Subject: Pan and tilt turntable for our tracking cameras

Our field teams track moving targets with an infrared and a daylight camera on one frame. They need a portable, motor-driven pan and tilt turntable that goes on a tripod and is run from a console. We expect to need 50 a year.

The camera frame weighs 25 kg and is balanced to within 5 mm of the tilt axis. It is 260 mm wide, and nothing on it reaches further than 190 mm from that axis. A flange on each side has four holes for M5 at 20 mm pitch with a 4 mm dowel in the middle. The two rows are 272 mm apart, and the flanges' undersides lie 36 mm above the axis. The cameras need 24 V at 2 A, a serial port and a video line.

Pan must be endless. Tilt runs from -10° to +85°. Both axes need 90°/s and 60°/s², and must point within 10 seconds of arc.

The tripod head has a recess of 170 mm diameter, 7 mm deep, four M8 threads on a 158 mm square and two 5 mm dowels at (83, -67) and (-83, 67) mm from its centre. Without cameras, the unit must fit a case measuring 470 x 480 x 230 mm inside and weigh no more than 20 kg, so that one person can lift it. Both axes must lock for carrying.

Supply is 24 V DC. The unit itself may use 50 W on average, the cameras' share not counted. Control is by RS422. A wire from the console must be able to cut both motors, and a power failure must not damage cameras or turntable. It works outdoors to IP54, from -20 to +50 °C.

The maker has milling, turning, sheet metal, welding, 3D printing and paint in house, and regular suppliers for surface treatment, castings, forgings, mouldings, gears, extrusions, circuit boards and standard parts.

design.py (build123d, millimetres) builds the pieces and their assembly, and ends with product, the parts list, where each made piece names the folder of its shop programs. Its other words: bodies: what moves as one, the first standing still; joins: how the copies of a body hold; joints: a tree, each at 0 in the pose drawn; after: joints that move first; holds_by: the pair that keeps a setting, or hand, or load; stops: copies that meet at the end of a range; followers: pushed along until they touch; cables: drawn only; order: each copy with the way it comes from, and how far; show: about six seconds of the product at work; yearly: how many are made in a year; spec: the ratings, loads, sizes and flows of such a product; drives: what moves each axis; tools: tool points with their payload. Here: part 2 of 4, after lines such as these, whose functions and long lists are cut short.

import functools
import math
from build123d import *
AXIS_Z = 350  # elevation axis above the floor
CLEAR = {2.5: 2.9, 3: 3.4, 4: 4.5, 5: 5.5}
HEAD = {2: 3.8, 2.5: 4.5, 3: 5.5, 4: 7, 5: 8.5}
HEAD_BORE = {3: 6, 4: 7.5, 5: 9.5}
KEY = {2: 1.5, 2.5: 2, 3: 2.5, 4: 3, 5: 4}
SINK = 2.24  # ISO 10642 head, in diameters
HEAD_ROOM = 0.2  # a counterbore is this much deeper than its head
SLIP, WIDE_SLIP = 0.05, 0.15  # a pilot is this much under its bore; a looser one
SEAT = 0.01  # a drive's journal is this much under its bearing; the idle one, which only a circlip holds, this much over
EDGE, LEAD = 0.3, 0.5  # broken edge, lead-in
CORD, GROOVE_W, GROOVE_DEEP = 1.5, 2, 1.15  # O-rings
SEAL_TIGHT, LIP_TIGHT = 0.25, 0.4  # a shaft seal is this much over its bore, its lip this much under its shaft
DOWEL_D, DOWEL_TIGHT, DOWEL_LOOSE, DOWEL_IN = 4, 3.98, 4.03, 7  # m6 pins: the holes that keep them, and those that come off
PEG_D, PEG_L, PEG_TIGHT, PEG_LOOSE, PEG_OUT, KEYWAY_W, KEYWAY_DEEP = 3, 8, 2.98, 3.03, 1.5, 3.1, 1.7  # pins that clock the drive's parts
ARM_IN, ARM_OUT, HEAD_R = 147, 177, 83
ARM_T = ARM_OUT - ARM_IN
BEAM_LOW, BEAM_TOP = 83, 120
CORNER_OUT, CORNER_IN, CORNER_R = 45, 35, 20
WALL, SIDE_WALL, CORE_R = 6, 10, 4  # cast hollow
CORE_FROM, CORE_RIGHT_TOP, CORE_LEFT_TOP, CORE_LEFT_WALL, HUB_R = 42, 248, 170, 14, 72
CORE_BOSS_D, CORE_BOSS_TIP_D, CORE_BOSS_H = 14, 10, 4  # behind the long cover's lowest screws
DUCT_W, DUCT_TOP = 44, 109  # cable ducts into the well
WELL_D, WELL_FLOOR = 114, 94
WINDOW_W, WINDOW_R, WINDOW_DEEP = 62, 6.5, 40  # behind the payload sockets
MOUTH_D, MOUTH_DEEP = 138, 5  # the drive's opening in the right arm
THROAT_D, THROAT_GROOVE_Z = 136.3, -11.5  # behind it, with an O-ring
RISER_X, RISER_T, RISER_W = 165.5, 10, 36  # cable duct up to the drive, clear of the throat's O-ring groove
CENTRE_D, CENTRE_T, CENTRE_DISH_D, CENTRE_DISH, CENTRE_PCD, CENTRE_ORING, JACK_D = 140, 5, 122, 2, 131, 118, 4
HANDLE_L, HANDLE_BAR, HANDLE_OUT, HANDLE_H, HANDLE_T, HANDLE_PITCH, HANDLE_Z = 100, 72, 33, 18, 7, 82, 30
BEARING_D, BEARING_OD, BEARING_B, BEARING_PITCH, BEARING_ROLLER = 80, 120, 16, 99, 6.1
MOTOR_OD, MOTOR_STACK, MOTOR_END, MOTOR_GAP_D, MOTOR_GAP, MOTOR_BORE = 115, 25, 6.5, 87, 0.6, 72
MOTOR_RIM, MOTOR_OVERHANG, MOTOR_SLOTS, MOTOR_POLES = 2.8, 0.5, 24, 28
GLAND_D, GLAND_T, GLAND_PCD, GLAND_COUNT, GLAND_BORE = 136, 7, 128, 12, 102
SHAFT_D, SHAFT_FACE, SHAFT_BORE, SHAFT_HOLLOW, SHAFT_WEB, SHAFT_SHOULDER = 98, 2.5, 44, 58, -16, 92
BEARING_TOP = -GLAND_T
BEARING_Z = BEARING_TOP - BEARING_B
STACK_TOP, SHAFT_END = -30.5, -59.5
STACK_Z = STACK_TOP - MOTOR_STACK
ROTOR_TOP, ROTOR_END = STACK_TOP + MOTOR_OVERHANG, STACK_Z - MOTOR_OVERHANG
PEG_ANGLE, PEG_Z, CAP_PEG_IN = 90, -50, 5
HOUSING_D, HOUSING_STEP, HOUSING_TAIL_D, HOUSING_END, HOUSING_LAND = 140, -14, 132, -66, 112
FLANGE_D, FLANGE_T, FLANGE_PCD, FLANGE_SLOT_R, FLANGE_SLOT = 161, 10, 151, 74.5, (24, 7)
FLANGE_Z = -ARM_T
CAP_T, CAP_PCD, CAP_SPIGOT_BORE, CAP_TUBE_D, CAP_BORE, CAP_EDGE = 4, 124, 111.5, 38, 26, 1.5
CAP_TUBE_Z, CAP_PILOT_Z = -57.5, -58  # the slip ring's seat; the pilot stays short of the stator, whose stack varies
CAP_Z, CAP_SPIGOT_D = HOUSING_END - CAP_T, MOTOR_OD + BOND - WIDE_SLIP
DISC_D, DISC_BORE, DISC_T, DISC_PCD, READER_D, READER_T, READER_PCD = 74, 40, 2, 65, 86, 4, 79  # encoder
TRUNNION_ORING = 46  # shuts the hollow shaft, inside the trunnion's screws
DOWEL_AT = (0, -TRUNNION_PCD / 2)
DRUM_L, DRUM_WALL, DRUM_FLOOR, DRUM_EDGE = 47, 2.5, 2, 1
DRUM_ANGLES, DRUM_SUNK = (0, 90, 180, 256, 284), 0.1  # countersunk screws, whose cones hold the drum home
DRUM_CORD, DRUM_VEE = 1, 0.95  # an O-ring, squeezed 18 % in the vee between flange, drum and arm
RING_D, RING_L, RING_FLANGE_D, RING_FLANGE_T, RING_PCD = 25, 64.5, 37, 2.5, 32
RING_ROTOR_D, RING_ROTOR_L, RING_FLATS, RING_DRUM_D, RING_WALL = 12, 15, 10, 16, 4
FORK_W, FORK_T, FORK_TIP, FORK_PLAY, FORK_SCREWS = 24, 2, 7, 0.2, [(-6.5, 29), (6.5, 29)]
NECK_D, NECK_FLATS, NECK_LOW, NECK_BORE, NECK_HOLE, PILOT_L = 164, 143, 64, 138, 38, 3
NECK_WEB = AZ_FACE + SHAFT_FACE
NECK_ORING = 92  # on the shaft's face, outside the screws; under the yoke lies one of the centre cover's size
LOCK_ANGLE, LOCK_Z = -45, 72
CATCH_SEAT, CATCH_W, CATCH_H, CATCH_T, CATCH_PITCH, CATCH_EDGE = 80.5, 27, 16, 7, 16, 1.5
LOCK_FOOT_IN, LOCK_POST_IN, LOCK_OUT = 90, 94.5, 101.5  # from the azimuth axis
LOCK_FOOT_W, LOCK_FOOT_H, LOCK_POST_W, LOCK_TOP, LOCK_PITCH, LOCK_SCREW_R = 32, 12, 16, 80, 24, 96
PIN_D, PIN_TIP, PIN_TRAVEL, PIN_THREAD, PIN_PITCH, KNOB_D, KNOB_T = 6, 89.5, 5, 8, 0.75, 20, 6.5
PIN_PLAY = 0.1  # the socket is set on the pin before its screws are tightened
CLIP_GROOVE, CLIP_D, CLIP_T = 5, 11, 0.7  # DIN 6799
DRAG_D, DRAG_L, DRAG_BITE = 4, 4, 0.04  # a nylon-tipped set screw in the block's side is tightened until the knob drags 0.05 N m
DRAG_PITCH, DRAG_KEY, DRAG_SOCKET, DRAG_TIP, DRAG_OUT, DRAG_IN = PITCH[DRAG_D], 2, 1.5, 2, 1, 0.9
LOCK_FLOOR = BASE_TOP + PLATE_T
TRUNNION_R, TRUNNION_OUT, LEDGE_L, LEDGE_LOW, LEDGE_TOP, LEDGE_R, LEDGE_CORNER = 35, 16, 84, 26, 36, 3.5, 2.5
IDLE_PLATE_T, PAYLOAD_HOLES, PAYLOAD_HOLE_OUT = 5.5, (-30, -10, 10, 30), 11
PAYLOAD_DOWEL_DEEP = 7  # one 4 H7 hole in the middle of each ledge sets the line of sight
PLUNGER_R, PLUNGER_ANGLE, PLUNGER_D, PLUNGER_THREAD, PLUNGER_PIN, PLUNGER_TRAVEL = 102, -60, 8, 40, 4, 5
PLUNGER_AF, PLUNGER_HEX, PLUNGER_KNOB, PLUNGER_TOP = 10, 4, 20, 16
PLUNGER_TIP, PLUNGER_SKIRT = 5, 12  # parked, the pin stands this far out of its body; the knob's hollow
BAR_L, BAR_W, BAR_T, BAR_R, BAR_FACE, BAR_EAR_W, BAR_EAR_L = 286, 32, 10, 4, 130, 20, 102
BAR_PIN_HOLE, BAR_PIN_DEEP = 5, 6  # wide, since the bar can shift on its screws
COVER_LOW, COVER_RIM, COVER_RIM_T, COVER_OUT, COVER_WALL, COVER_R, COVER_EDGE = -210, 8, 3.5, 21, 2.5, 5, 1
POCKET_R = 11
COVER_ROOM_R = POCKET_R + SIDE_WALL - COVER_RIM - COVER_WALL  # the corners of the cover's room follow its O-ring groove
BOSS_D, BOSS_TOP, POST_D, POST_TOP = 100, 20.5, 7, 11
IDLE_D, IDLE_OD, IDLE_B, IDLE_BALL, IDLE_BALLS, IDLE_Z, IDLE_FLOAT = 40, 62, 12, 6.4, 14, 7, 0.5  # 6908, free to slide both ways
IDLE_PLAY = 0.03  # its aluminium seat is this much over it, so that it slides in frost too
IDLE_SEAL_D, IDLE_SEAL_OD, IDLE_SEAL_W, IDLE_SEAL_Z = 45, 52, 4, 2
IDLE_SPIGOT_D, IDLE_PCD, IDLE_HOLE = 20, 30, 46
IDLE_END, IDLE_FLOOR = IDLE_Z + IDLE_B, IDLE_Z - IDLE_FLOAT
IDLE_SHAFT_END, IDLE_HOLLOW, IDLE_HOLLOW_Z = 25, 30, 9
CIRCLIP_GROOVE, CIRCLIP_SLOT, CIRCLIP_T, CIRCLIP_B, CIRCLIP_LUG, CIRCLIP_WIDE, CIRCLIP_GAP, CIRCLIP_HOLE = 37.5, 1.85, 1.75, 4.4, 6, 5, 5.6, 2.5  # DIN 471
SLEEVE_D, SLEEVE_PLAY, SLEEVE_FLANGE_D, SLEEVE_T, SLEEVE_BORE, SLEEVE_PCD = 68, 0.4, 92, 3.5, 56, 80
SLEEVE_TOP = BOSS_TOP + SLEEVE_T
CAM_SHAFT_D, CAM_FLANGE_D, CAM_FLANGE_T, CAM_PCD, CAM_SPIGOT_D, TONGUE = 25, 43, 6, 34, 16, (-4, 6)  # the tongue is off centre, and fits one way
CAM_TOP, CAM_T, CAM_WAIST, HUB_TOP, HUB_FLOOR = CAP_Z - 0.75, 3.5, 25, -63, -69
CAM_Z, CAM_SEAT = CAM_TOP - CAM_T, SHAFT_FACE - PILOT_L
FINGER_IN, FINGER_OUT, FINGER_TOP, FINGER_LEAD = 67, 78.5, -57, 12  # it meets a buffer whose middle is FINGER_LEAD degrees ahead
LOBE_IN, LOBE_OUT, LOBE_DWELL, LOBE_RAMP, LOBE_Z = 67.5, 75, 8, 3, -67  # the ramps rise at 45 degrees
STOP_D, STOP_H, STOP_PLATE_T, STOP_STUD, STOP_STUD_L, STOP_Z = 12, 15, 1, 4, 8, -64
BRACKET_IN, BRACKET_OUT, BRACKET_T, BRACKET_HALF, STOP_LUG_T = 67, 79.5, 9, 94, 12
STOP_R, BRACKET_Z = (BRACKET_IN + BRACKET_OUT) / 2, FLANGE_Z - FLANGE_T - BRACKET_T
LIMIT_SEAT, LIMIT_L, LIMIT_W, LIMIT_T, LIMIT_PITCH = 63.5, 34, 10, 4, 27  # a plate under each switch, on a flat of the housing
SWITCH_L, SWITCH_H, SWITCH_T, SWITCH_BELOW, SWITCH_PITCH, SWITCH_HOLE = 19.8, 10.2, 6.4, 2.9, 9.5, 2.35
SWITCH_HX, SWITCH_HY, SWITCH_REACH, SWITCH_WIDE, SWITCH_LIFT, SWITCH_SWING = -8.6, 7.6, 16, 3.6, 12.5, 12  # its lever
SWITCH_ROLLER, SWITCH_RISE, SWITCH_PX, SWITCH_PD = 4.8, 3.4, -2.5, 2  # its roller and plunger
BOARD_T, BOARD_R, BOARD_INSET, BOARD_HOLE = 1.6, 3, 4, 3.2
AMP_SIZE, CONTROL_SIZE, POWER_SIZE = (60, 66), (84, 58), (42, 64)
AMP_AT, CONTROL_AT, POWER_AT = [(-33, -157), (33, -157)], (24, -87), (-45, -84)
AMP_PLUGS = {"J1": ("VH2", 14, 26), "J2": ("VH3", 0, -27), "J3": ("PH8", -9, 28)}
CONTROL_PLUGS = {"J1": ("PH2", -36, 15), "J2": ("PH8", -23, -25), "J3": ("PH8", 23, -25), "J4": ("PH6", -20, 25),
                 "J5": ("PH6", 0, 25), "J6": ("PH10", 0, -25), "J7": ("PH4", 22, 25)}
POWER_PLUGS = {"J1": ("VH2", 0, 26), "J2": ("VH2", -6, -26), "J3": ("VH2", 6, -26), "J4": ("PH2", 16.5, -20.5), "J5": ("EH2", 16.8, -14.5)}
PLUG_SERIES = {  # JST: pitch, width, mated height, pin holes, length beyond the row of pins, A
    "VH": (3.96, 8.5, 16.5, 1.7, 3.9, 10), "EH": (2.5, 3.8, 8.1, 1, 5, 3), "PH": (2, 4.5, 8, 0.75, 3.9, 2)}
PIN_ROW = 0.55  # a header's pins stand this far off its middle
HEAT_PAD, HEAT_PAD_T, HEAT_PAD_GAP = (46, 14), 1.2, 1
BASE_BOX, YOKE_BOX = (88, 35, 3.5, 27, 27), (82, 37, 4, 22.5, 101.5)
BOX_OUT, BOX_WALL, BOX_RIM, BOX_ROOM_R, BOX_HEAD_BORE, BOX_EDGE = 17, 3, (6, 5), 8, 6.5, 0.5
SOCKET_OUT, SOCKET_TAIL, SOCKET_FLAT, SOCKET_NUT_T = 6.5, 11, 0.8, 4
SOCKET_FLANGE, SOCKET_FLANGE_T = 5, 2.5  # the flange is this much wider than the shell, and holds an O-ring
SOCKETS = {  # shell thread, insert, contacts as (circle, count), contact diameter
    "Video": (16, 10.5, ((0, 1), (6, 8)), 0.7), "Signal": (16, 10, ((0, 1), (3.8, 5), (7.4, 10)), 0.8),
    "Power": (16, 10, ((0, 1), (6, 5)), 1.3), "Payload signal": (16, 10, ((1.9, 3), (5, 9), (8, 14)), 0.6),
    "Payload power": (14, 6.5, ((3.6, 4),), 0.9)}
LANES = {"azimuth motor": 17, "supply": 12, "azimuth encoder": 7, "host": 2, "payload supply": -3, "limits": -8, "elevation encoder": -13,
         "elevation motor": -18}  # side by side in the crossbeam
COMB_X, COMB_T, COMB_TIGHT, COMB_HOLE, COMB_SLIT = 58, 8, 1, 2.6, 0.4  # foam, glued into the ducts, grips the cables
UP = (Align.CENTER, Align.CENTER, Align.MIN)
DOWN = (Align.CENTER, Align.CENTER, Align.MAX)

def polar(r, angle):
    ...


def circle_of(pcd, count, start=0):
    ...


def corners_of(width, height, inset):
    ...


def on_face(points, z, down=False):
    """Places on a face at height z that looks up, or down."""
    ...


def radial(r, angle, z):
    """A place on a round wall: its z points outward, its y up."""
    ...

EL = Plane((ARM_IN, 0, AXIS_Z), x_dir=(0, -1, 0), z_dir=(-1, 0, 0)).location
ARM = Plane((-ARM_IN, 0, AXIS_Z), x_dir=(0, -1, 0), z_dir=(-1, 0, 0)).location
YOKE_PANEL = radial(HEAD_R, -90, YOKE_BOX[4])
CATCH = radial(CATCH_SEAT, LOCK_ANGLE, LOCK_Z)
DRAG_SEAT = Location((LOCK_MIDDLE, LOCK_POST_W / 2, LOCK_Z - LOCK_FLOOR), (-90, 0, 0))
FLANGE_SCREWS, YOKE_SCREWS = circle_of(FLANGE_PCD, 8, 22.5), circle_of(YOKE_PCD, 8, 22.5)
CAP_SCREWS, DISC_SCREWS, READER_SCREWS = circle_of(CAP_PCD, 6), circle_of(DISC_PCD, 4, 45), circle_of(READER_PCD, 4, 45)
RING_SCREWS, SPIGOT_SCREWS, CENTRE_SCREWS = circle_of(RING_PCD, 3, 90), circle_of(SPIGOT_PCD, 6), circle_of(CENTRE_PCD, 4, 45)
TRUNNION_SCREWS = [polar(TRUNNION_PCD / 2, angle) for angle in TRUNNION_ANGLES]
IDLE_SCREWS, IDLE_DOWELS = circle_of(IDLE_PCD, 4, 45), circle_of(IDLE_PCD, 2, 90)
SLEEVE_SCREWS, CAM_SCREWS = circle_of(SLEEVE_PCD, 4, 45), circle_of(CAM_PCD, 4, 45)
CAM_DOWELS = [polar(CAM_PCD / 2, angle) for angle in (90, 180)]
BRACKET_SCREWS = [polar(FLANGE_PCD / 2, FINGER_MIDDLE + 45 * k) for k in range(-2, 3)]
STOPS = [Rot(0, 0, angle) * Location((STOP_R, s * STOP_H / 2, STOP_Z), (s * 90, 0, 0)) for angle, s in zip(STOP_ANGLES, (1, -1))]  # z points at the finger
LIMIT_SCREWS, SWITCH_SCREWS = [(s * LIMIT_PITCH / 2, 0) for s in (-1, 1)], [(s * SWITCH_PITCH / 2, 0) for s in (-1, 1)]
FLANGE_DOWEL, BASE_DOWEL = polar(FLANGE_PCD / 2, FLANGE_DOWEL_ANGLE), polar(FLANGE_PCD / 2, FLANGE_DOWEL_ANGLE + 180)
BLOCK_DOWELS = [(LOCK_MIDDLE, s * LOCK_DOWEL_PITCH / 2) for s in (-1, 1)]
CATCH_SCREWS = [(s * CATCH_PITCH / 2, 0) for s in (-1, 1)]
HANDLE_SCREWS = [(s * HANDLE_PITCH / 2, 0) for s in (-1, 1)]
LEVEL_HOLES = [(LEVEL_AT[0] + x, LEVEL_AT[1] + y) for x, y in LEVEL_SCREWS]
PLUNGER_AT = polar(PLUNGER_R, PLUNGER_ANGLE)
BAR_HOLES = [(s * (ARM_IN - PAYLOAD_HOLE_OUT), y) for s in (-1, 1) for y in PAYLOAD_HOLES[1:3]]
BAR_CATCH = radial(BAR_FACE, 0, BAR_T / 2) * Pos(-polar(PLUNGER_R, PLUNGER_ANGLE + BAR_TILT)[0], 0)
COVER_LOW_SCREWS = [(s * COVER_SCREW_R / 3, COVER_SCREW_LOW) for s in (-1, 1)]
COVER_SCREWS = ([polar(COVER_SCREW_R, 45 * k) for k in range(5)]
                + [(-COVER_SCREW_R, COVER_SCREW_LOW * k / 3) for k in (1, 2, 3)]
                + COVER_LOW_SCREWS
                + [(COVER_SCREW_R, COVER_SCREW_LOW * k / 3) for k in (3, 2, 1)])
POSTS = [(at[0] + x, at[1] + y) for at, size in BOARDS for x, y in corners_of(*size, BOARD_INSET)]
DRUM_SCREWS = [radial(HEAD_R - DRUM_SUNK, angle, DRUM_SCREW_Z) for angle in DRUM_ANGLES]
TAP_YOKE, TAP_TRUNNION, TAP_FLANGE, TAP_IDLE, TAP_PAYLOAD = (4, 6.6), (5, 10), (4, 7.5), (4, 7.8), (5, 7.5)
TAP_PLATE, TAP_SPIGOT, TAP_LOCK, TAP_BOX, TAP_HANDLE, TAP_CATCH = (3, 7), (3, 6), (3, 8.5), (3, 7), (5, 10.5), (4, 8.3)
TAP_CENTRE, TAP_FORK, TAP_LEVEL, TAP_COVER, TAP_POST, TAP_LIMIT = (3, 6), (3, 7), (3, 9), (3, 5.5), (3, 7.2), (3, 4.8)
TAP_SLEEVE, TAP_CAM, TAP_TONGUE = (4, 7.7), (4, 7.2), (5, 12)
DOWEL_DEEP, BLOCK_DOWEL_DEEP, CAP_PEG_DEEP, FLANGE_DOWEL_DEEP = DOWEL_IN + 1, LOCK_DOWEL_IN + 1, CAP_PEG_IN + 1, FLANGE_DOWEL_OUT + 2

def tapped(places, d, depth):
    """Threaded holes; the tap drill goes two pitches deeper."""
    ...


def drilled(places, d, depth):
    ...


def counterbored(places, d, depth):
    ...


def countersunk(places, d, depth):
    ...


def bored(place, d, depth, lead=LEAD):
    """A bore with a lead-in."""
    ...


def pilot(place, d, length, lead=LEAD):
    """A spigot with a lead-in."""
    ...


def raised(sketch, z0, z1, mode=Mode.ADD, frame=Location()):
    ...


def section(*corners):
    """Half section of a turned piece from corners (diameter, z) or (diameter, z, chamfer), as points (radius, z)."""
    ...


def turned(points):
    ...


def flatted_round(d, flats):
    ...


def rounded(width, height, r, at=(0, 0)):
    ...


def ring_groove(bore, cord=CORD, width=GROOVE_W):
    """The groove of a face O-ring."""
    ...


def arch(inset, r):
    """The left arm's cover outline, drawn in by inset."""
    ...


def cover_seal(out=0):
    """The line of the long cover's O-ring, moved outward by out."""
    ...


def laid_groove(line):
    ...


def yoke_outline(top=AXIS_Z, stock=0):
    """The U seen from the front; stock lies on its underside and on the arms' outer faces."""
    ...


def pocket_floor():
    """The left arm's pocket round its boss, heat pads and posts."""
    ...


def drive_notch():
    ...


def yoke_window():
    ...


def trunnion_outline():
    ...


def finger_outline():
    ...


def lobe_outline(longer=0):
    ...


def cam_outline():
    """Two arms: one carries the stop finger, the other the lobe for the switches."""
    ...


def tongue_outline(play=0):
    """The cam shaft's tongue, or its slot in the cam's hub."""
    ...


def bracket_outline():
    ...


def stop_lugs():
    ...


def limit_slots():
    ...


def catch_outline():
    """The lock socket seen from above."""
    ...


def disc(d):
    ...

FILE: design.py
def make_lock_block():
    """x runs out from the azimuth axis; z = 0 is the top plate."""
    with BuildPart() as block:
        with Locations((LOCK_OUT, 0, 0)):
            Box(LOCK_OUT - LOCK_FOOT_IN, LOCK_FOOT_W, LOCK_FOOT_H, align=(Align.MAX, Align.CENTER, Align.MIN))
            fillet(block.edges().filter_by(Axis.Z), CATCH_EDGE)
            Box(LOCK_OUT - LOCK_POST_IN, LOCK_POST_W, LOCK_TOP - LOCK_FLOOR, align=(Align.MAX, Align.CENTER, Align.MIN))
        counterbored(on_face([(LOCK_SCREW_R, s * LOCK_PITCH / 2) for s in (-1, 1)], LOCK_FOOT_H), 3, LOCK_FOOT_H)
        drilled([radial(LOCK_OUT, 0, LOCK_Z - LOCK_FLOOR)], PIN_THREAD, LOCK_OUT - LOCK_POST_IN)  # M8 x 0.75 through
        drilled(on_face(BLOCK_DOWELS, 0, down=True), DOWEL_TIGHT, BLOCK_DOWEL_DEEP)
        drilled([DRAG_SEAT], DRAG_D, LOCK_POST_W / 2)  # M4 into the lock screw's thread
    return block.part


KNOB_Z = LOCK_OUT + PIN_TRAVEL
PIN_CLIP = (LOCK_POST_IN - CLIP_T - SLIP, LOCK_POST_IN, CLIP_GROOVE)  # from, to, diameter
PIN_RELIEF = (KNOB_Z - 2 * PIN_PITCH, KNOB_Z, PIN_THREAD - 1.2)
PIN_SHOULDER = LOCK_POST_IN + LEAD
PIN_SECTION = section(
    (KNOB_D, KNOB_Z + KNOB_T, LEAD), (KNOB_D, KNOB_Z, LEAD), (PIN_RELIEF[2], KNOB_Z), (PIN_RELIEF[2], PIN_RELIEF[0]), (PIN_THREAD, PIN_RELIEF[0]),
    (PIN_THREAD, PIN_SHOULDER, LEAD), (PIN_D - PIN_PLAY, PIN_SHOULDER), (PIN_D - PIN_PLAY, PIN_CLIP[1]), (CLIP_GROOVE, PIN_CLIP[1]),
    (CLIP_GROOVE, PIN_CLIP[0]), (PIN_D - PIN_PLAY, PIN_CLIP[0]), (PIN_D - PIN_PLAY, PIN_TIP, LEAD), (0, PIN_TIP), (0, KNOB_Z + KNOB_T))


def make_lock_screw():
    """z runs out from the azimuth axis."""
    with BuildPart() as screw:
        turned(PIN_SECTION)
    return screw.part


def make_lock_socket():
    with BuildPart() as catch:
        raised(catch_outline(), -CATCH_H / 2, CATCH_H / 2, frame=Plane.XZ.location)
        bored(Pos(0, 0, CATCH_T), PIN_D, CATCH_T, EDGE)
        counterbored(on_face(CATCH_SCREWS, CATCH_T), 4, CATCH_T)
    return catch.part


# ---------------------------------------------------------------- Neck and yoke
NECK_SECTION = section(
    (SHAFT_BORE - SLIP, BEAM_LOW + PILOT_L, LEAD), (SHAFT_BORE - SLIP, BEAM_LOW), (NECK_D, BEAM_LOW), (NECK_D, NECK_LOW),
    (NECK_BORE, NECK_LOW, LEAD), (NECK_BORE, NECK_WEB), (SHAFT_BORE - SLIP, NECK_WEB), (SHAFT_BORE - SLIP, NECK_WEB - PILOT_L, LEAD),
    (NECK_HOLE, NECK_WEB - PILOT_L), (NECK_HOLE, BEAM_LOW + PILOT_L, LEAD))
CENTRE_SECTION = section(
    (CENTRE_D - WIDE_SLIP, CENTRE_T, EDGE), (CENTRE_D - WIDE_SLIP, 0, LEAD), (0, 0), (0, CENTRE_T - CENTRE_DISH),
    (CENTRE_DISH_D, CENTRE_T - CENTRE_DISH), (CENTRE_DISH_D, CENTRE_T, EDGE))
DRUM_END = FLANGE_Z - DRUM_L
DRUM_SECTION = section(
    (2 * HEAD_R, FLANGE_Z, EDGE), (2 * HEAD_R, DRUM_END, DRUM_EDGE), (0, DRUM_END), (0, DRUM_END + DRUM_FLOOR),
    (FLANGE_D, DRUM_END + DRUM_FLOOR), (FLANGE_D, FLANGE_Z, DRUM_VEE))


def neck_outline():
    with BuildSketch() as outline:
        add(flatted_round(NECK_D, NECK_FLATS))
        with Locations(polar(CATCH_SEAT, LOCK_ANGLE)):  # seat of the lock socket
            Rectangle(CATCH_T, 2 * CATCH_W, rotation=LOCK_ANGLE, align=(Align.MIN, Align.CENTER), mode=Mode.SUBTRACT)
    return outline.sketch


def make_neck():
    with BuildPart() as neck:
        turned(NECK_SECTION)
        raised(neck_outline(), 0, BEAM_TOP, Mode.INTERSECT)
        drilled(on_face(YOKE_SCREWS, BEAM_LOW), CLEAR[4], BEAM_LOW - NECK_WEB)
        drilled(on_face([DOWEL_AT], BEAM_LOW), DOWEL_LOOSE, BEAM_LOW - NECK_WEB)
        raised(ring_groove(CENTRE_ORING), BEAM_LOW - GROOVE_DEEP, BEAM_LOW, Mode.SUBTRACT)
        raised(ring_groove(NECK_ORING), NECK_WEB, NECK_WEB + GROOVE_DEEP, Mode.SUBTRACT)
        tapped([CATCH * Pos(p) for p in CATCH_SCREWS], *TAP_CATCH)
    return neck.part


@functools.cache
def yoke_hollow():
    """The cored room in the crossbeam and arms, with its ducts."""
    slant = WALL * math.tan(math.radians(22.5))
    rooms = []
    for side, top, wall in ((1, CORE_RIGHT_TOP, WALL), (-1, CORE_LEFT_TOP, CORE_LEFT_WALL)):
        band = [(CORE_FROM, BEAM_LOW + WALL), (ARM_OUT - CORNER_OUT - slant, BEAM_LOW + WALL), (ARM_OUT - WALL, BEAM_LOW + CORNER_OUT + slant),
                (ARM_OUT - WALL, top), (ARM_IN + wall, top), (ARM_IN + wall, BEAM_TOP + CORNER_IN - slant + wall - WALL),
                (ARM_IN - CORNER_IN + slant, BEAM_TOP - WALL), (CORE_FROM, BEAM_TOP - WALL)]
        with BuildPart() as room:
            with BuildSketch(Plane.XZ):
                with BuildLine():
                    Polyline(*[(side * x, z) for x, z in band], close=True)
                make_face()
            extrude(amount=HEAD_R - SIDE_WALL, both=True)
            Cylinder(HUB_R, AXIS_Z, align=UP, mode=Mode.SUBTRACT)
            fillet(room.edges(), CORE_R)
        rooms.append(room.part)
    with BuildPart() as hollow:
        with BuildSketch(Plane.YZ):
            with Locations((0, (WELL_FLOOR + DUCT_TOP) / 2)):
                RectangleRounded(DUCT_W, DUCT_TOP - WELL_FLOOR, CORE_R)
        extrude(amount=HUB_R + 2 * CORE_R, both=True)
        with BuildSketch(Plane.XY.offset(CORE_RIGHT_TOP - 2 * CORE_R)):
            with Locations((RISER_X, 0)):
                RectangleRounded(RISER_T, RISER_W, CORE_R)
        extrude(amount=AXIS_Z - CORE_RIGHT_TOP - HOUSING_D / 4)
        add(rooms)
        with Locations(*[ARM * p for p in on_face(COVER_LOW_SCREWS, ARM_T - WALL, down=True)]):  # these screws' holes stay blind
            Cone(CORE_BOSS_D / 2, CORE_BOSS_TIP_D / 2, CORE_BOSS_H, align=UP, mode=Mode.SUBTRACT)
        fillet(hollow.edges().filter_by(GeomType.CIRCLE).filter_by(lambda edge: math.isclose(edge.radius, CORE_BOSS_D / 2)), CORE_R / 2)
    return hollow.part


def make_yoke():
    with BuildPart() as yoke:
        raised(yoke_outline(), -HEAD_R, HEAD_R, frame=Plane.XZ.location)
        raised(disc(2 * HEAD_R), 0, ARM_T, frame=ARM)
        raised(disc(2 * HEAD_R), -ARM_T, 0, frame=EL)
        add(yoke_hollow(), mode=Mode.SUBTRACT)
        # Well over the azimuth shaft
        bored(Pos(0, 0, BEAM_TOP), CENTRE_D, CENTRE_T, EDGE)
        raised(disc(WELL_D), WELL_FLOOR, BEAM_TOP, Mode.SUBTRACT)
        bored(Location((0, 0, BEAM_LOW), (180, 0, 0)), SHAFT_BORE, WELL_FLOOR - BEAM_LOW)
        drilled(on_face(YOKE_SCREWS, WELL_FLOOR), CLEAR[4], WELL_FLOOR - BEAM_LOW)
        drilled(on_face([DOWEL_AT], BEAM_LOW, down=True), DOWEL_LOOSE, DOWEL_DEEP)
        tapped(on_face(CENTRE_SCREWS, BEAM_TOP - CENTRE_T), *TAP_CENTRE)
        tapped(on_face(FORK_SCREWS, WELL_FLOOR), *TAP_FORK)
        tapped(on_face(LEVEL_HOLES, BEAM_TOP), *TAP_LEVEL)
        raised(yoke_window(), -WINDOW_DEEP, 0, Mode.SUBTRACT, YOKE_PANEL)
        tapped([YOKE_PANEL * Pos(p) for p in corners_of(*YOKE_BOX[:3])], *TAP_BOX)
        # Right arm: seat of the elevation cartridge
        bored(EL * Location((0, 0, FLANGE_Z), (180, 0, 0)), HOUSING_D, HOUSING_STEP - FLANGE_Z + 1)
        drilled([EL], MOUTH_D, MOUTH_DEEP)
        drilled([EL], THROAT_D, ARM_T)
        raised(disc(GLAND_D + 2 * GROOVE_DEEP), THROAT_GROOVE_Z, THROAT_GROOVE_Z + GROOVE_W, Mode.SUBTRACT, EL)
        raised(drive_notch(), FLANGE_Z, FLANGE_Z + 2 * WALL, Mode.SUBTRACT, EL)
        tapped([EL * p for p in on_face(FLANGE_SCREWS, FLANGE_Z, down=True)], *TAP_FLANGE)
        drilled([EL * p for p in on_face([FLANGE_DOWEL], FLANGE_Z, down=True)], DOWEL_LOOSE, FLANGE_DOWEL_DEEP)
        drilled([EL * Pos(PLUNGER_AT)], PLUNGER_D, ARM_T)  # M8 x 1 through
        # Left arm: pocket for the boards, and the idle bearing's boss
        raised(arch(SIDE_WALL, POCKET_R), BOSS_TOP, ARM_T, Mode.SUBTRACT, ARM)
        raised(pocket_floor(), WALL, BOSS_TOP, Mode.SUBTRACT, ARM)
        drilled([ARM * p for p in on_face(POSTS, BOSS_TOP)], POST_D, BOSS_TOP - POST_TOP)
        with Locations(*[ARM * p for p in on_face(AMP_AT, BOSS_TOP)]):
            Box(*HEAT_PAD, BOSS_TOP - POST_TOP + HEAT_PAD_GAP, align=DOWN, mode=Mode.SUBTRACT)
        bored(ARM * Pos(0, 0, BOSS_TOP), SLEEVE_D + SLEEVE_PLAY, BOSS_TOP - IDLE_FLOOR)
        bored(ARM * Pos(0, 0, IDLE_FLOOR), IDLE_SEAL_OD, IDLE_FLOOR - IDLE_SEAL_Z)
        drilled([ARM * Pos(0, 0, IDLE_FLOOR)], IDLE_HOLE, IDLE_FLOOR)
        tapped([ARM * p for p in on_face(POSTS, POST_TOP)], *TAP_POST)
        tapped([ARM * p for p in on_face(SLEEVE_SCREWS, BOSS_TOP)], *TAP_SLEEVE)
        tapped([ARM * p for p in on_face(COVER_SCREWS, ARM_T)], *TAP_COVER)
    return yoke.part


def make_centre_cover():
    with BuildPart() as cover:
        turned(CENTRE_SECTION)
        raised(ring_groove(CENTRE_ORING), 0, GROOVE_DEEP, Mode.SUBTRACT)
        countersunk(on_face(CENTRE_SCREWS, CENTRE_T), 3, CENTRE_T)
        drilled(on_face(CENTRE_SCREWS[::2], CENTRE_T), JACK_D, CENTRE_T)  # M4 through: two screws in these lift the cover out
    return cover.part


def make_drum():
    with BuildPart() as drum:
        turned(DRUM_SECTION)
        countersunk(DRUM_SCREWS, 2.5, DRUM_WALL)
        drilled([place * Pos(0, 0, DRUM_SUNK) for place in DRUM_SCREWS], SINK * 2.5, DRUM_SUNK)
    return drum.part


def make_long_cover():
    top = ARM_T + COVER_OUT
    with BuildPart() as cover:
        raised(arch(COVER_RIM, COVER_R), ARM_T, top)
        chamfer(cover.edges().group_by(Axis.Z)[-1], COVER_EDGE)
        raised(arch(0, COVER_RIM / 2), ARM_T, ARM_T + COVER_RIM_T)
        raised(arch(COVER_RIM + COVER_WALL, COVER_ROOM_R), ARM_T, top - COVER_WALL, Mode.SUBTRACT)
        raised(laid_groove(cover_seal), ARM_T, ARM_T + GROOVE_DEEP, Mode.SUBTRACT)
        countersunk(on_face(COVER_SCREWS, ARM_T + COVER_RIM_T), 3, COVER_RIM_T)
    return cover.part


def fork_outline():
    length = FORK_SCREWS[0][1] + WALL + FORK_TIP
    with BuildSketch() as outline:
        add(rounded(FORK_W, length, FORK_T, (0, length / 2 - FORK_TIP)))
        add(rounded(RING_FLATS + FORK_PLAY, 4 * FORK_TIP, 1, (0, -FORK_TIP)), mode=Mode.SUBTRACT)
        with Locations(*FORK_SCREWS):
            Circle(CLEAR[3] / 2, mode=Mode.SUBTRACT)
    return outline.sketch


def make_slip_ring_fork():
    with BuildPart() as fork:
        raised(fork_outline(), 0, FORK_T)
    return fork.part


def comb_outline():
    with BuildSketch() as outline:
        RectangleRounded(DUCT_W + COMB_TIGHT, DUCT_TOP - WELL_FLOOR + COMB_TIGHT, CORE_R + COMB_TIGHT / 2)
        with Locations(*[(y, 0) for y in LANES.values()]):
            Circle(COMB_HOLE / 2, mode=Mode.SUBTRACT)
            Rectangle(COMB_SLIT, DUCT_W, align=(Align.CENTER, Align.MIN), mode=Mode.SUBTRACT)
    return outline.sketch


def make_cable_comb():
    """Drawn free; it is glued into a duct with the cables in its holes."""
    with BuildPart() as comb:
        raised(comb_outline(), 0, COMB_T)
    return comb.part


# ---------------------------------------------------------------- Elevation axis
IDLE_FACE = -SHAFT_FACE - IDLE_PLATE_T
IDLE_GROOVE = (IDLE_END, IDLE_END + CIRCLIP_SLOT, CIRCLIP_GROOVE)  # from, to, diameter

IDLE_SECTION = section(
    (IDLE_D + SEAT, IDLE_SHAFT_END, 2 * LEAD), (IDLE_D + SEAT, IDLE_GROOVE[1]), (CIRCLIP_GROOVE, IDLE_GROOVE[1]), (CIRCLIP_GROOVE, IDLE_END),
    (IDLE_D + SEAT, IDLE_END), (IDLE_D + SEAT, IDLE_Z), (IDLE_SEAL_D, IDLE_Z, LEAD), (IDLE_SEAL_D, -SHAFT_FACE, EDGE),
    (IDLE_SPIGOT_D - SLIP, -SHAFT_FACE), (IDLE_SPIGOT_D - SLIP, IDLE_FACE, LEAD), (0, IDLE_FACE), (0, IDLE_HOLLOW_Z),
    (IDLE_HOLLOW, IDLE_HOLLOW_Z), (IDLE_HOLLOW, IDLE_SHAFT_END, LEAD))
SLEEVE_END = IDLE_Z + HEAD_ROOM
SLEEVE_SECTION = section(
    (SLEEVE_D, SLEEVE_END, LEAD), (SLEEVE_D, BOSS_TOP), (SLEEVE_FLANGE_D, BOSS_TOP), (SLEEVE_FLANGE_D, SLEEVE_TOP, EDGE),
    (SLEEVE_BORE, SLEEVE_TOP, EDGE), (SLEEVE_BORE, IDLE_END + IDLE_FLOAT), (IDLE_OD + IDLE_PLAY, IDLE_END + IDLE_FLOAT), (IDLE_OD + IDLE_PLAY, SLEEVE_END, LEAD))
CAM_SHAFT_TOP, CAM_SHAFT_END = CAM_SEAT + PILOT_L - LEAD, HUB_FLOOR + HEAD_ROOM
CAM_SHAFT_SECTION = section(
    (0, CAM_SHAFT_TOP), (CAM_SPIGOT_D - SLIP, CAM_SHAFT_TOP, LEAD), (CAM_SPIGOT_D - SLIP, CAM_SEAT), (CAM_FLANGE_D, CAM_SEAT, EDGE),
    (CAM_FLANGE_D, CAM_SEAT - CAM_FLANGE_T, LEAD), (CAM_SHAFT_D, CAM_SEAT - CAM_FLANGE_T), (CAM_SHAFT_D, CAM_SHAFT_END, LEAD), (0, CAM_SHAFT_END))


def ledge_holes(z, places=PAYLOAD_HOLES):
    """The payload's holes in the top of a ledge."""
    return [Location((x, LEDGE_TOP, z), (-90, 0, 0)) for x in places]


def round_ledge(trunnion):
    ends = trunnion.edges().filter_by(Axis.Y).group_by(Axis.X)
    fillet(ends[0] + ends[-1], LEDGE_CORNER)


def make_drive_trunnion():
    with BuildPart() as trunnion:
        raised(trunnion_outline(), SHAFT_FACE, TRUNNION_OUT)
        round_ledge(trunnion)
        pilot(Location((0, 0, SHAFT_FACE), (180, 0, 0)), SHAFT_BORE - SLIP, PILOT_L)
        counterbored(on_face(TRUNNION_SCREWS, TRUNNION_OUT), 5, TRUNNION_OUT - SHAFT_FACE)
        drilled(on_face([DOWEL_AT], TRUNNION_OUT), DOWEL_LOOSE, TRUNNION_OUT - SHAFT_FACE)
        raised(ring_groove(TRUNNION_ORING), SHAFT_FACE, SHAFT_FACE + GROOVE_DEEP, Mode.SUBTRACT)
        tapped(ledge_holes(PAYLOAD_HOLE_OUT), *TAP_PAYLOAD)
        drilled(ledge_holes(PAYLOAD_HOLE_OUT, [0]), DOWEL_D, PAYLOAD_DOWEL_DEEP)
        # Seat of the cam shaft
        bored(Location((0, 0, CAM_SEAT), (180, 0, 0)), CAM_SPIGOT_D, PILOT_L)
        tapped(on_face(CAM_SCREWS, CAM_SEAT, down=True), *TAP_CAM)
        drilled(on_face(CAM_DOWELS, CAM_SEAT, down=True), DOWEL_TIGHT, DOWEL_DEEP)
    return trunnion.part


def make_idle_trunnion():
    with BuildPart() as trunnion:
        raised(trunnion_outline(), IDLE_FACE, -SHAFT_FACE)
        with Locations((0, LEDGE_TOP, IDLE_FACE)):
            Box(LEDGE_L, LEDGE_TOP - LEDGE_LOW, TRUNNION_OUT + IDLE_FACE, align=(Align.CENTER, Align.MAX, Align.MAX))
        round_ledge(trunnion)
        bored(Pos(0, 0, -SHAFT_FACE), IDLE_SPIGOT_D, IDLE_PLATE_T)
        drilled(on_face(IDLE_SCREWS, IDLE_FACE, down=True), CLEAR[4], IDLE_PLATE_T)
        drilled(on_face(IDLE_SCREWS, IDLE_FACE, down=True), HEAD_BORE[4], 4)
        drilled(on_face(IDLE_DOWELS, -SHAFT_FACE), DOWEL_LOOSE, IDLE_PLATE_T)
        drilled(ledge_holes(-PAYLOAD_HOLE_OUT), TAP_PAYLOAD[0], LEDGE_TOP - LEDGE_LOW)  # M5 through
        drilled(ledge_holes(-PAYLOAD_HOLE_OUT, [0]), DOWEL_D, PAYLOAD_DOWEL_DEEP)
    return trunnion.part


def bar_outline():
    with BuildSketch() as outline:
        Rectangle(BAR_L, BAR_W)
        with Locations((BAR_FACE, 0)):  # ear for the plunger
            Rectangle(BAR_EAR_W, BAR_EAR_L, align=(Align.MAX, Align.MAX))
        fillet(outline.vertices(), BAR_R)
    return outline.sketch


def make_carrying_bar():
    """Links and locks the trunnions when the unit is carried empty; z = 0 is the ledges' top."""
    with BuildPart() as bar:
        raised(bar_outline(), 0, BAR_T)
        drilled(on_face(BAR_HOLES, BAR_T), CLEAR[5], BAR_T)
        drilled([BAR_CATCH], BAR_PIN_HOLE, BAR_PIN_DEEP)
    return bar.part


def make_idle_shaft():
    with BuildPart() as shaft:
        turned(IDLE_SECTION)
        tapped(on_face(IDLE_SCREWS, -SHAFT_FACE, down=True), *TAP_IDLE)
        drilled(on_face(IDLE_DOWELS, -SHAFT_FACE, down=True), DOWEL_TIGHT, DOWEL_DEEP)
    return shaft.part


def make_idle_housing():
    with BuildPart() as housing:
        turned(SLEEVE_SECTION)
        drilled(on_face(SLEEVE_SCREWS, SLEEVE_TOP), CLEAR[4], SLEEVE_T)
    return housing.part


def make_cam_shaft():
    """Leads from the drive trunnion through the hollow drive to the limit cam."""
    with BuildPart() as shaft:
        turned(CAM_SHAFT_SECTION)
        drilled(on_face(CAM_SCREWS, CAM_SEAT), CLEAR[4], CAM_FLANGE_T)
        drilled(on_face(CAM_DOWELS, CAM_SEAT), DOWEL_LOOSE, CAM_FLANGE_T)
        raised(disc(CAM_FLANGE_D) - tongue_outline(SLIP), CAM_SHAFT_END, HUB_TOP, Mode.SUBTRACT)
        tapped(on_face([(0, 0)], CAM_SHAFT_END, down=True), *TAP_TONGUE)
    return shaft.part


def make_limit_cam():
    """Presses the switches and meets the stops."""
    with BuildPart() as cam:
        raised(lobe_outline(), CAM_TOP, LOBE_Z)
        chamfer(cam.edges().group_by(Axis.Z)[-1].sort_by(SortBy.LENGTH)[:2], LOBE_RAMP)
        raised(cam_outline(), CAM_Z, CAM_TOP)
        raised(finger_outline(), CAM_TOP, FINGER_TOP)
        raised(disc(CAM_SHAFT_D), CAM_TOP, HUB_TOP)
        raised(tongue_outline(), HUB_FLOOR, HUB_TOP, Mode.SUBTRACT)
        countersunk(on_face([(0, 0)], CAM_Z, down=True), 5, HUB_FLOOR - CAM_Z)
    return cam.part


def make_stop_bracket():
    """Lies under five of the elevation drive's flange screws, and carries both buffers."""
    with BuildPart() as bracket:
        raised(bracket_outline(), BRACKET_Z, BRACKET_Z + BRACKET_T)
        raised(stop_lugs(), STOP_Z - STOP_D / 2, BRACKET_Z)
        drilled(on_face(BRACKET_SCREWS, BRACKET_Z, down=True), CLEAR[4], BRACKET_T)
        drilled(on_face([FLANGE_DOWEL], BRACKET_Z, down=True), DOWEL_LOOSE, BRACKET_T)
        drilled(STOPS, STOP_STUD, STOP_LUG_T)  # M4 through
    return bracket.part


def make_limit_plate():
    """Carries a switch, and slides on its slots to set it."""
    with BuildPart() as plate:
        raised(rounded(LIMIT_L, LIMIT_W, CATCH_EDGE) - limit_slots(), 0, LIMIT_T)
        drilled(on_face(SWITCH_SCREWS, LIMIT_T), 2, LIMIT_T)  # M2 through
    return plate.part


# ---------------------------------------------------------------- Boards
def pins_of(kind, x, y):
    pitch, count = PLUG_SERIES[kind[:2]][0], int(kind[2:])
    return [(x + pitch * (k - (count - 1) / 2), y + PIN_ROW) for k in range(count)]


def bare_board(size, plugs):
    with BuildPart() as board:
        raised(rounded(*size, BOARD_R), 0, BOARD_T)
        drilled(on_face(corners_of(*size, BOARD_INSET), BOARD_T), BOARD_HOLE, BOARD_T)
        for kind, x, y in plugs.values():
            drilled(on_face(pins_of(kind, x, y), BOARD_T), PLUG_SERIES[kind[:2]][3], BOARD_T)
    return board.part


def make_amplifier_board():
    return bare_board(AMP_SIZE, AMP_PLUGS)


def make_controller_board():
    return bare_board(CONTROL_SIZE, CONTROL_PLUGS)


def make_power_board():
    return bare_board(POWER_SIZE, POWER_PLUGS)


# ---------------------------------------------------------------- Bought parts
def hex_socket(z, af, depth):
    with BuildSketch(Plane.XY.offset(z)) as key:
        RegularPolygon(af / 2, 6, major_radius=False)
    extrude(key.sketch, amount=-depth, mode=Mode.SUBTRACT)


@functools.cache
def make_cap_screw(d, length):
    with BuildPart() as screw:
        turned(section((0, d), (HEAD[d], d, d / 10), (HEAD[d], 0), (d, 0), (d, -length, d / 8), (0, -length)))
        hex_socket(d, KEY[d], 0.55 * d)
    return screw.part


@functools.cache
def make_sunk_screw(d, length):
    with BuildPart() as screw:
        turned(section((0, 0), (SINK * d, 0), (d, -(SINK - 1) * d / 2), (d, -length, d / 8), (0, -length)))
        hex_socket(0, KEY[d] - 0.5, 0.44 * d)
    return screw.part


def make_dowel(d, length):
    with BuildPart() as dowel:
        turned(section((0, 0), (d, 0, d / 10), (d, length, d / 10), (0, length)))
    return dowel.part


def make_o_ring(bore, cord=CORD):
    with BuildPart() as ring:
        Torus((bore + cord) / 2, cord / 2)
    return ring.part


def make_laid_ring(outline):
    """An O-ring that lies along an outline."""
    line = outline.wire()
    with BuildPart() as ring:
        with BuildSketch(Plane(line @ 0, z_dir=line % 0)):
            Circle(CORD / 2)
        sweep(path=line)
    return ring.part


def make_drag_screw():
    """z = 0 is the end of its tip."""
    with BuildPart() as screw:
        with Locations((0, 0, DRAG_OUT)):
            Cylinder(DRAG_D / 2, DRAG_L - DRAG_OUT, align=UP)
        chamfer(screw.edges().filter_by(GeomType.CIRCLE), 0.6 * DRAG_PITCH)
        with Locations((0, 0, DRAG_OUT)):
            Cylinder(DRAG_TIP / 2, DRAG_IN, align=UP, mode=Mode.SUBTRACT)
        with BuildSketch(Plane.XY.offset(DRAG_L)):
            RegularPolygon(DRAG_KEY / 2, 6, major_radius=False)
        extrude(amount=-DRAG_SOCKET, mode=Mode.SUBTRACT)
    return screw.part


def make_drag_tip():
    with BuildPart() as tip:
        Cylinder(DRAG_TIP / 2, DRAG_OUT + DRAG_IN, align=UP)
        chamfer(tip.edges().sort_by(Axis.Z)[0], 0.08 * DRAG_TIP)
    return tip.part


def make_stop_pad():
    with BuildPart() as pad:
        turned(section((0, STOP_PLATE_T), (STOP_D, STOP_PLATE_T), (STOP_D, STOP_H, 1), (0, STOP_H)))
    return pad.part


def make_stop_pin():
    """The steel plate and stud that a buffer is cast on."""
    with BuildPart() as pin:
        turned(section((0, STOP_PLATE_T), (STOP_D, STOP_PLATE_T), (STOP_D, 0), (STOP_STUD, 0), (STOP_STUD, -STOP_STUD_L, LEAD), (0, -STOP_STUD_L)))
    return pin.part


def make_circlip():
    inner, across = CIRCLIP_GROOVE / 2, (CIRCLIP_GAP + CIRCLIP_WIDE) / 2
    with BuildPart() as ring:
        with BuildSketch() as flat:
            with Locations((0, 0.2 * CIRCLIP_B)):
                Circle(inner + 0.8 * CIRCLIP_B)  # it thins toward its lugs
            with Locations((-across, -0.6 * inner), (across, -0.6 * inner)):
                Rectangle(CIRCLIP_WIDE, inner + CIRCLIP_LUG, align=(Align.CENTER, Align.MAX))
            Circle(inner + CIRCLIP_LUG, mode=Mode.INTERSECT)
            Circle(inner, mode=Mode.SUBTRACT)
            Rectangle(CIRCLIP_GAP, inner + 2 * CIRCLIP_LUG, align=(Align.CENTER, Align.MAX), mode=Mode.SUBTRACT)
            fillet(flat.vertices(), 0.15 * CIRCLIP_B)
            with Locations(*[(s * across, -math.sqrt((inner + CIRCLIP_LUG - CIRCLIP_HOLE) ** 2 - across**2)) for s in (-1, 1)]):
                Circle(CIRCLIP_HOLE / 2, mode=Mode.SUBTRACT)  # for the pliers
        extrude(amount=CIRCLIP_T)
    return ring.part


def make_lip_seal(bore, d, width):
    """Drawn free; z = 0 is the air side."""
    bore, d = bore - LIP_TIGHT, d + SEAL_TIGHT
    with BuildPart() as seal:
        turned(section((bore + 1, 0), (d, 0), (d, width, EDGE), (d - 2.4, width), (d - 2.4, 1.2), (bore + 2.4, 1.2),
                       (bore + 1.6, width - LEAD), (bore, width - LEAD), (bore, width - 1)))
    return seal.part


def make_bearing_ring(outer):
    half, middle = BEARING_ROLLER * math.sqrt(0.5), BEARING_Z + BEARING_B / 2
    seat, track = (BEARING_OD, BEARING_PITCH + 0.5) if outer else (BEARING_D, BEARING_PITCH - 0.5)
    with BuildPart() as ring:
        turned(section((seat, BEARING_Z, 0.8), (seat, BEARING_TOP, 0.8), (track, BEARING_TOP), (track, middle + half),
                       (track + 2 * half, middle), (track, middle - half), (track, BEARING_Z)))
    return ring.part


def make_ball_ring(outer):
    pitch = (IDLE_D + IDLE_OD) / 2
    seat, land = (IDLE_OD, pitch + 0.6 * IDLE_BALL) if outer else (IDLE_D, pitch - 0.6 * IDLE_BALL)
    with BuildPart() as ring:
        turned(section((seat, IDLE_Z, 0.6), (seat, IDLE_END, 0.6), (land, IDLE_END), (land, IDLE_Z)))
        with Locations((0, 0, IDLE_Z + IDLE_B / 2)):
            Torus(pitch / 2, 0.505 * IDLE_BALL, mode=Mode.SUBTRACT)
    return ring.part


def make_balls():
    with BuildPart() as balls:
        with Locations((0, 0, IDLE_Z + IDLE_B / 2)):
            Torus((IDLE_D + IDLE_OD) / 4, 1)  # cage
            with PolarLocations((IDLE_D + IDLE_OD) / 4, IDLE_BALLS):
                Sphere(IDLE_BALL / 2, rotation=(0, 0, 20))
    return balls.part


def keyway(d):
    """Runs the length of a motor's part, for the pin that clocks it."""
    with Locations(radial(d / 2, PEG_ANGLE, STACK_TOP)):
        Box(KEYWAY_W, 3 * MOTOR_STACK, 2 * KEYWAY_DEEP, mode=Mode.SUBTRACT)


def make_motor_stator():
    with BuildPart() as stack:
        turned(section((MOTOR_GAP_D, STACK_Z), (MOTOR_OD, STACK_Z), (MOTOR_OD, STACK_TOP, LEAD), (MOTOR_GAP_D, STACK_TOP)))
        with Locations((0, 0, STACK_Z)):
            with PolarLocations(MOTOR_GAP_D / 2, MOTOR_SLOTS):  # slot mouths
                Box(2.4, 1.2, MOTOR_STACK, align=UP, mode=Mode.SUBTRACT)
        keyway(MOTOR_OD)
    return stack.part


LEADS_AT, READER_PLUG_AT, LEAD_BLOCK = (3.5, -49.5), (-3.5, -39), 5
LEAD_Z = HOUSING_END - 2.3


def make_motor_windings():
    outer, inner = MOTOR_OD - 2 * MOTOR_RIM, MOTOR_GAP_D + 2.6
    with BuildPart() as windings:
        for root, tip in ((STACK_TOP, STACK_TOP + MOTOR_END), (STACK_Z, STACK_Z - MOTOR_END)):
            turned(section((inner, root), (outer, root), (outer, tip, 2), (inner, tip, 2)))
            with Locations((0, 0, tip)):
                with PolarLocations((outer + inner) / 4, MOTOR_SLOTS, 7.5):  # between the coils
                    Box(outer - inner, 1.2, 1.5 * MOTOR_END, mode=Mode.SUBTRACT)
        with Locations((*LEADS_AT, CAP_Z)):  # where the three phase leads leave
            Box(LEAD_BLOCK, LEAD_BLOCK, STACK_Z - MOTOR_END + 1.5 - CAP_Z, align=UP)
    return windings.part


def make_motor_rotor():
    outer = MOTOR_GAP_D - 2 * MOTOR_GAP
    with BuildPart() as rotor:
        turned(section((MOTOR_BORE, ROTOR_END), (outer, ROTOR_END), (outer, ROTOR_TOP, LEAD), (MOTOR_BORE, ROTOR_TOP, LEAD)))
        keyway(MOTOR_BORE)
        with Locations((0, 0, ROTOR_END)):
            with PolarLocations(outer / 2, MOTOR_POLES):  # between the magnets
                Box(7, 0.5, ROTOR_TOP - ROTOR_END, align=UP, mode=Mode.SUBTRACT)
    return rotor.part


def make_encoder_disc():
    with BuildPart() as rotor:
        turned(section((DISC_BORE, SHAFT_END - DISC_T), (DISC_D, SHAFT_END - DISC_T), (DISC_D, SHAFT_END), (SHAFT_HOLLOW - SLIP, SHAFT_END),
                       (SHAFT_HOLLOW - SLIP, SHAFT_END + DISC_T, LEAD), (DISC_BORE, SHAFT_END + DISC_T)))
        countersunk(on_face(DISC_SCREWS, SHAFT_END - DISC_T, down=True), 3, DISC_T)
    return rotor.part


def make_encoder_reader():
    with BuildPart() as reader:
        turned(section((CAP_TUBE_D, HOUSING_END, LEAD), (READER_D, HOUSING_END), (READER_D, HOUSING_END + READER_T), (CAP_TUBE_D, HOUSING_END + READER_T)))
        drilled(on_face(READER_SCREWS, HOUSING_END + READER_T), 3, READER_T)
        with Locations((*READER_PLUG_AT, CAP_Z)):
            Box(LEAD_BLOCK, LEAD_BLOCK, CAP_T, align=UP)
    return reader.part


RING_TOP = CAP_TUBE_Z + RING_L


def make_slip_ring_stator():
    with BuildPart() as stator:
        turned(section((0, CAP_TUBE_Z), (RING_FLANGE_D, CAP_TUBE_Z), (RING_FLANGE_D, CAP_TUBE_Z + RING_FLANGE_T), (RING_D, CAP_TUBE_Z + RING_FLANGE_T),
                       (RING_D, RING_TOP, 1), (RING_ROTOR_D + SLIP, RING_TOP), (RING_ROTOR_D + SLIP, RING_TOP - RING_WALL),
                       (RING_DRUM_D + SLIP, RING_TOP - RING_WALL), (RING_DRUM_D + SLIP, CAP_TUBE_Z + RING_WALL), (0, CAP_TUBE_Z + RING_WALL)))
        drilled(on_face(RING_SCREWS, CAP_TUBE_Z + RING_FLANGE_T), CLEAR[2.5], RING_FLANGE_T)
    return stator.part


def make_slip_ring_rotor():
    with BuildPart() as rotor:
        low, high = CAP_TUBE_Z + RING_WALL + SLIP, RING_TOP - RING_WALL - SLIP
        turned(section((0, low), (RING_DRUM_D, low), (RING_DRUM_D, high), (RING_ROTOR_D, high),
                       (RING_ROTOR_D, RING_TOP + RING_ROTOR_L, LEAD), (0, RING_TOP + RING_ROTOR_L)))
        with Locations(*[(s * RING_FLATS, 0, RING_TOP + RING_ROTOR_L) for s in (-1, 1)]):  # flats for the fork
            Box(RING_FLATS, RING_ROTOR_D, RING_ROTOR_L / 2, align=DOWN, mode=Mode.SUBTRACT)
    return rotor.part


def make_handle():
    """z = 0 is the wall; x runs along the grip."""
    grip = HANDLE_BAR / 2 - 3
    with BuildPart() as handle:
        with BuildSketch(Plane.XZ):
            Trapezoid(HANDLE_L, HANDLE_OUT, math.degrees(math.atan2(HANDLE_OUT, (HANDLE_L - HANDLE_BAR) / 2)), align=(Align.CENTER, Align.MIN))
            RectangleRounded(2 * grip - 2, 2 * (HANDLE_OUT - HANDLE_T), 3, mode=Mode.SUBTRACT)
        extrude(amount=HANDLE_H / 2, both=True)
        fillet(handle.edges().filter_by(lambda e: e.center().Z > 1 and abs(e.center().Y) > 1), 1.5)
        with BuildSketch(Plane.XY.offset(HANDLE_T)):  # wells for the screw heads
            with Locations(*[(s * (grip + 2 + HANDLE_H), 0) for s in (-1, 1)]):
                RectangleRounded(2 * HANDLE_H, HANDLE_H - 4, 2)
        extrude(amount=HANDLE_OUT, mode=Mode.SUBTRACT)
        drilled(on_face(HANDLE_SCREWS, HANDLE_T), CLEAR[5], HANDLE_T)
    return handle.part


def make_socket_shell(kind):
    """Push-pull panel socket, fitted from behind; z = 0 is the panel's face."""
    d, insert = SOCKETS[kind][:2]
    mouth = d - 3.5
    with BuildPart() as shell:
        turned(section((mouth, SOCKET_OUT, EDGE), (d - 0.5, SOCKET_OUT, LEAD), (d - 0.5, SOCKET_NUT_T), (d, SOCKET_NUT_T), (d, -BOX_WALL),
                       (d + SOCKET_FLANGE, -BOX_WALL), (d + SOCKET_FLANGE, -BOX_WALL - SOCKET_FLANGE_T), (d - 2, -BOX_WALL - SOCKET_FLANGE_T),
                       (d - 2, -BOX_WALL - SOCKET_TAIL + 2), (insert, -BOX_WALL - SOCKET_TAIL + 2), (insert, -BOX_WALL), (mouth, -BOX_WALL)))
        raised(ring_groove(d + GROOVE_W - CORD), -BOX_WALL - GROOVE_DEEP, -BOX_WALL, Mode.SUBTRACT)
        with Locations((0, SOCKET_FLAT - d / 2, -BOX_WALL)):
            Box(d, 2, BOX_WALL + SOCKET_OUT, align=(Align.CENTER, Align.MAX, Align.MIN), mode=Mode.SUBTRACT)
        with Locations(*[Rot(0, 0, angle) * Pos(mouth / 2, 0, SOCKET_OUT) for angle in (90, 215, 310)]):  # keyways
            Box(1.4, 1.8, SOCKET_OUT, align=DOWN, mode=Mode.SUBTRACT)
    return shell.part


def make_socket_insert(kind):
    insert, circles, contact = SOCKETS[kind][1:]
    with BuildPart() as block:
        raised(disc(insert), -BOX_WALL - SOCKET_TAIL, SOCKET_NUT_T)
        drilled(on_face([p for pcd, count in circles for p in circle_of(pcd, count, 45)], SOCKET_NUT_T), contact, SOCKET_NUT_T)
    return block.part


def make_socket_nut(thread, d):
    with BuildPart() as nut:
        turned(section((thread, 0), (d, 0), (d, SOCKET_NUT_T, (d - thread) / 4), (thread, SOCKET_NUT_T)))
        with Locations((0, 0, SOCKET_NUT_T)):
            with PolarLocations(d / 2, 6, 30):  # spanner slots
                Box((d - thread) / 2, 2.5, SOCKET_NUT_T - 1, align=DOWN, mode=Mode.SUBTRACT)
    return nut.part


def make_plunger_body():
    """z = 0 is the seat of its hexagon; the pin points to -z."""
    with BuildPart() as body:
        turned(section((0, 0), (PLUNGER_D, 0), (PLUNGER_D, -PLUNGER_THREAD, LEAD), (0, -PLUNGER_THREAD)))
        with BuildSketch():
            RegularPolygon(PLUNGER_AF / 2, 6, major_radius=False)
        extrude(amount=PLUNGER_HEX)
        drilled([Pos(0, 0, PLUNGER_HEX)], PLUNGER_PIN + SLIP, PLUNGER_THREAD + PLUNGER_HEX)
    return body.part


KNOB_FLOOR = PLUNGER_HEX + PLUNGER_TRAVEL


def make_plunger_pin():
    top, tip = KNOB_FLOOR + PLUNGER_PIN / 2, -PLUNGER_THREAD - PLUNGER_TIP
    with BuildPart() as pin:
        turned(section((0, top), (PLUNGER_PIN, top), (PLUNGER_PIN, tip, EDGE), (0, tip)))
    return pin.part


def make_plunger_knob():
    r, rim = PLUNGER_KNOB / 2, PLUNGER_TRAVEL + LEAD
    with BuildPart() as knob:
        with BuildSketch(Plane.XZ):
            with BuildLine():
                ThreePointArc((r, rim + 1.5), (0.55 * r, PLUNGER_TOP - 3.5), (0, PLUNGER_TOP))
                Polyline((0, PLUNGER_TOP), (0, rim), (r - LEAD, rim), (r, rim + LEAD), (r, rim + 1.5))
            make_face()
        revolve(axis=Axis.Z)
        drilled([Pos(0, 0, KNOB_FLOOR)], PLUNGER_SKIRT, KNOB_FLOOR)
        drilled([Pos(0, 0, KNOB_FLOOR + PLUNGER_PIN / 2)], PLUNGER_PIN, KNOB_FLOOR)
    return knob.part


def make_thin_nut(d=PLUNGER_D, af=13, height=4):
    with BuildPart() as nut:
        with BuildSketch():
            RegularPolygon(af / 2, 6, major_radius=False, rotation=30)
            Circle(d / 2, mode=Mode.SUBTRACT)
        extrude(amount=height)
    return nut.part


def make_e_clip():
    with BuildPart() as clip:
        with BuildSketch():
            Circle(CLIP_D / 2)
            Circle(CLIP_GROOVE / 2, mode=Mode.SUBTRACT)
            Rectangle(0.85 * CLIP_GROOVE, CLIP_D, align=(Align.CENTER, Align.MAX), mode=Mode.SUBTRACT)
        extrude(amount=CLIP_T)
    return clip.part


def make_switch_case():
    """Lies on z = 0; the origin is between its holes, the lever at +y."""
    top = SWITCH_H - SWITCH_BELOW
    with BuildPart() as case:
        with Locations((0, top - SWITCH_H / 2, SWITCH_T / 2)):
            Box(SWITCH_L, SWITCH_H, SWITCH_T)
        chamfer(case.edges().filter_by(Axis.Z), 0.4)
        with Locations((-SWITCH_PITCH / 2, 0, SWITCH_T / 2), (SWITCH_PITCH / 2, 0, SWITCH_T / 2)):
            Cylinder(SWITCH_HOLE / 2, SWITCH_T, mode=Mode.SUBTRACT)
        with Locations((SWITCH_PX, top - 1.4, SWITCH_T / 2)):
            Box(SWITCH_PD + 0.9, 2.8, SWITCH_PD + 0.1, mode=Mode.SUBTRACT)  # the plunger's guide
        with Locations((SWITCH_HX, SWITCH_HY, SWITCH_T / 2)):
            Cylinder(0.65, SWITCH_WIDE + 0.2, mode=Mode.SUBTRACT)  # groove for the lever's hinge
        with BuildSketch(Plane.XY.offset(SWITCH_T - 1.2)):
            with Locations((0, top - SWITCH_H / 2)):
                Rectangle(SWITCH_L, SWITCH_H)
                Rectangle(SWITCH_L - 0.4, SWITCH_H - 0.4, mode=Mode.SUBTRACT)
        extrude(amount=0.15, mode=Mode.SUBTRACT)  # joint of case and cover
    return case.part


def make_switch_lever():
    under = (SWITCH_PX - SWITCH_HX) * math.tan(math.radians(SWITCH_LIFT)) + SWITCH_HY  # the lever's height over the plunger
    foot = SWITCH_H - SWITCH_BELOW - 1
    with BuildPart() as lever:
        with Locations(Location((SWITCH_HX, SWITCH_HY, SWITCH_T / 2), (0, 0, SWITCH_LIFT))):
            Cylinder(0.6, SWITCH_WIDE)  # rolled end, the hinge
            with Locations((SWITCH_REACH / 2, 0, 0)):
                Box(SWITCH_REACH, 0.3, SWITCH_WIDE)
            with Locations(*[(SWITCH_REACH, SWITCH_RISE / 2 + 0.3, s * (SWITCH_WIDE / 2 - 0.15)) for s in (1, -1)]):
                Box(2, SWITCH_RISE + 0.9, 0.3)  # ears
            with Locations((SWITCH_REACH, SWITCH_RISE, 0)):
                Cylinder(SWITCH_ROLLER / 2, SWITCH_WIDE - 0.6)
                Cylinder(0.6, SWITCH_WIDE + 0.4)
        with Locations(Location((SWITCH_PX, (under - 0.1 + foot) / 2, SWITCH_T / 2), (90, 0, 0))):
            Cylinder(SWITCH_PD / 2, under - 0.1 - foot)  # the plunger, which follows the lever
    return lever.part
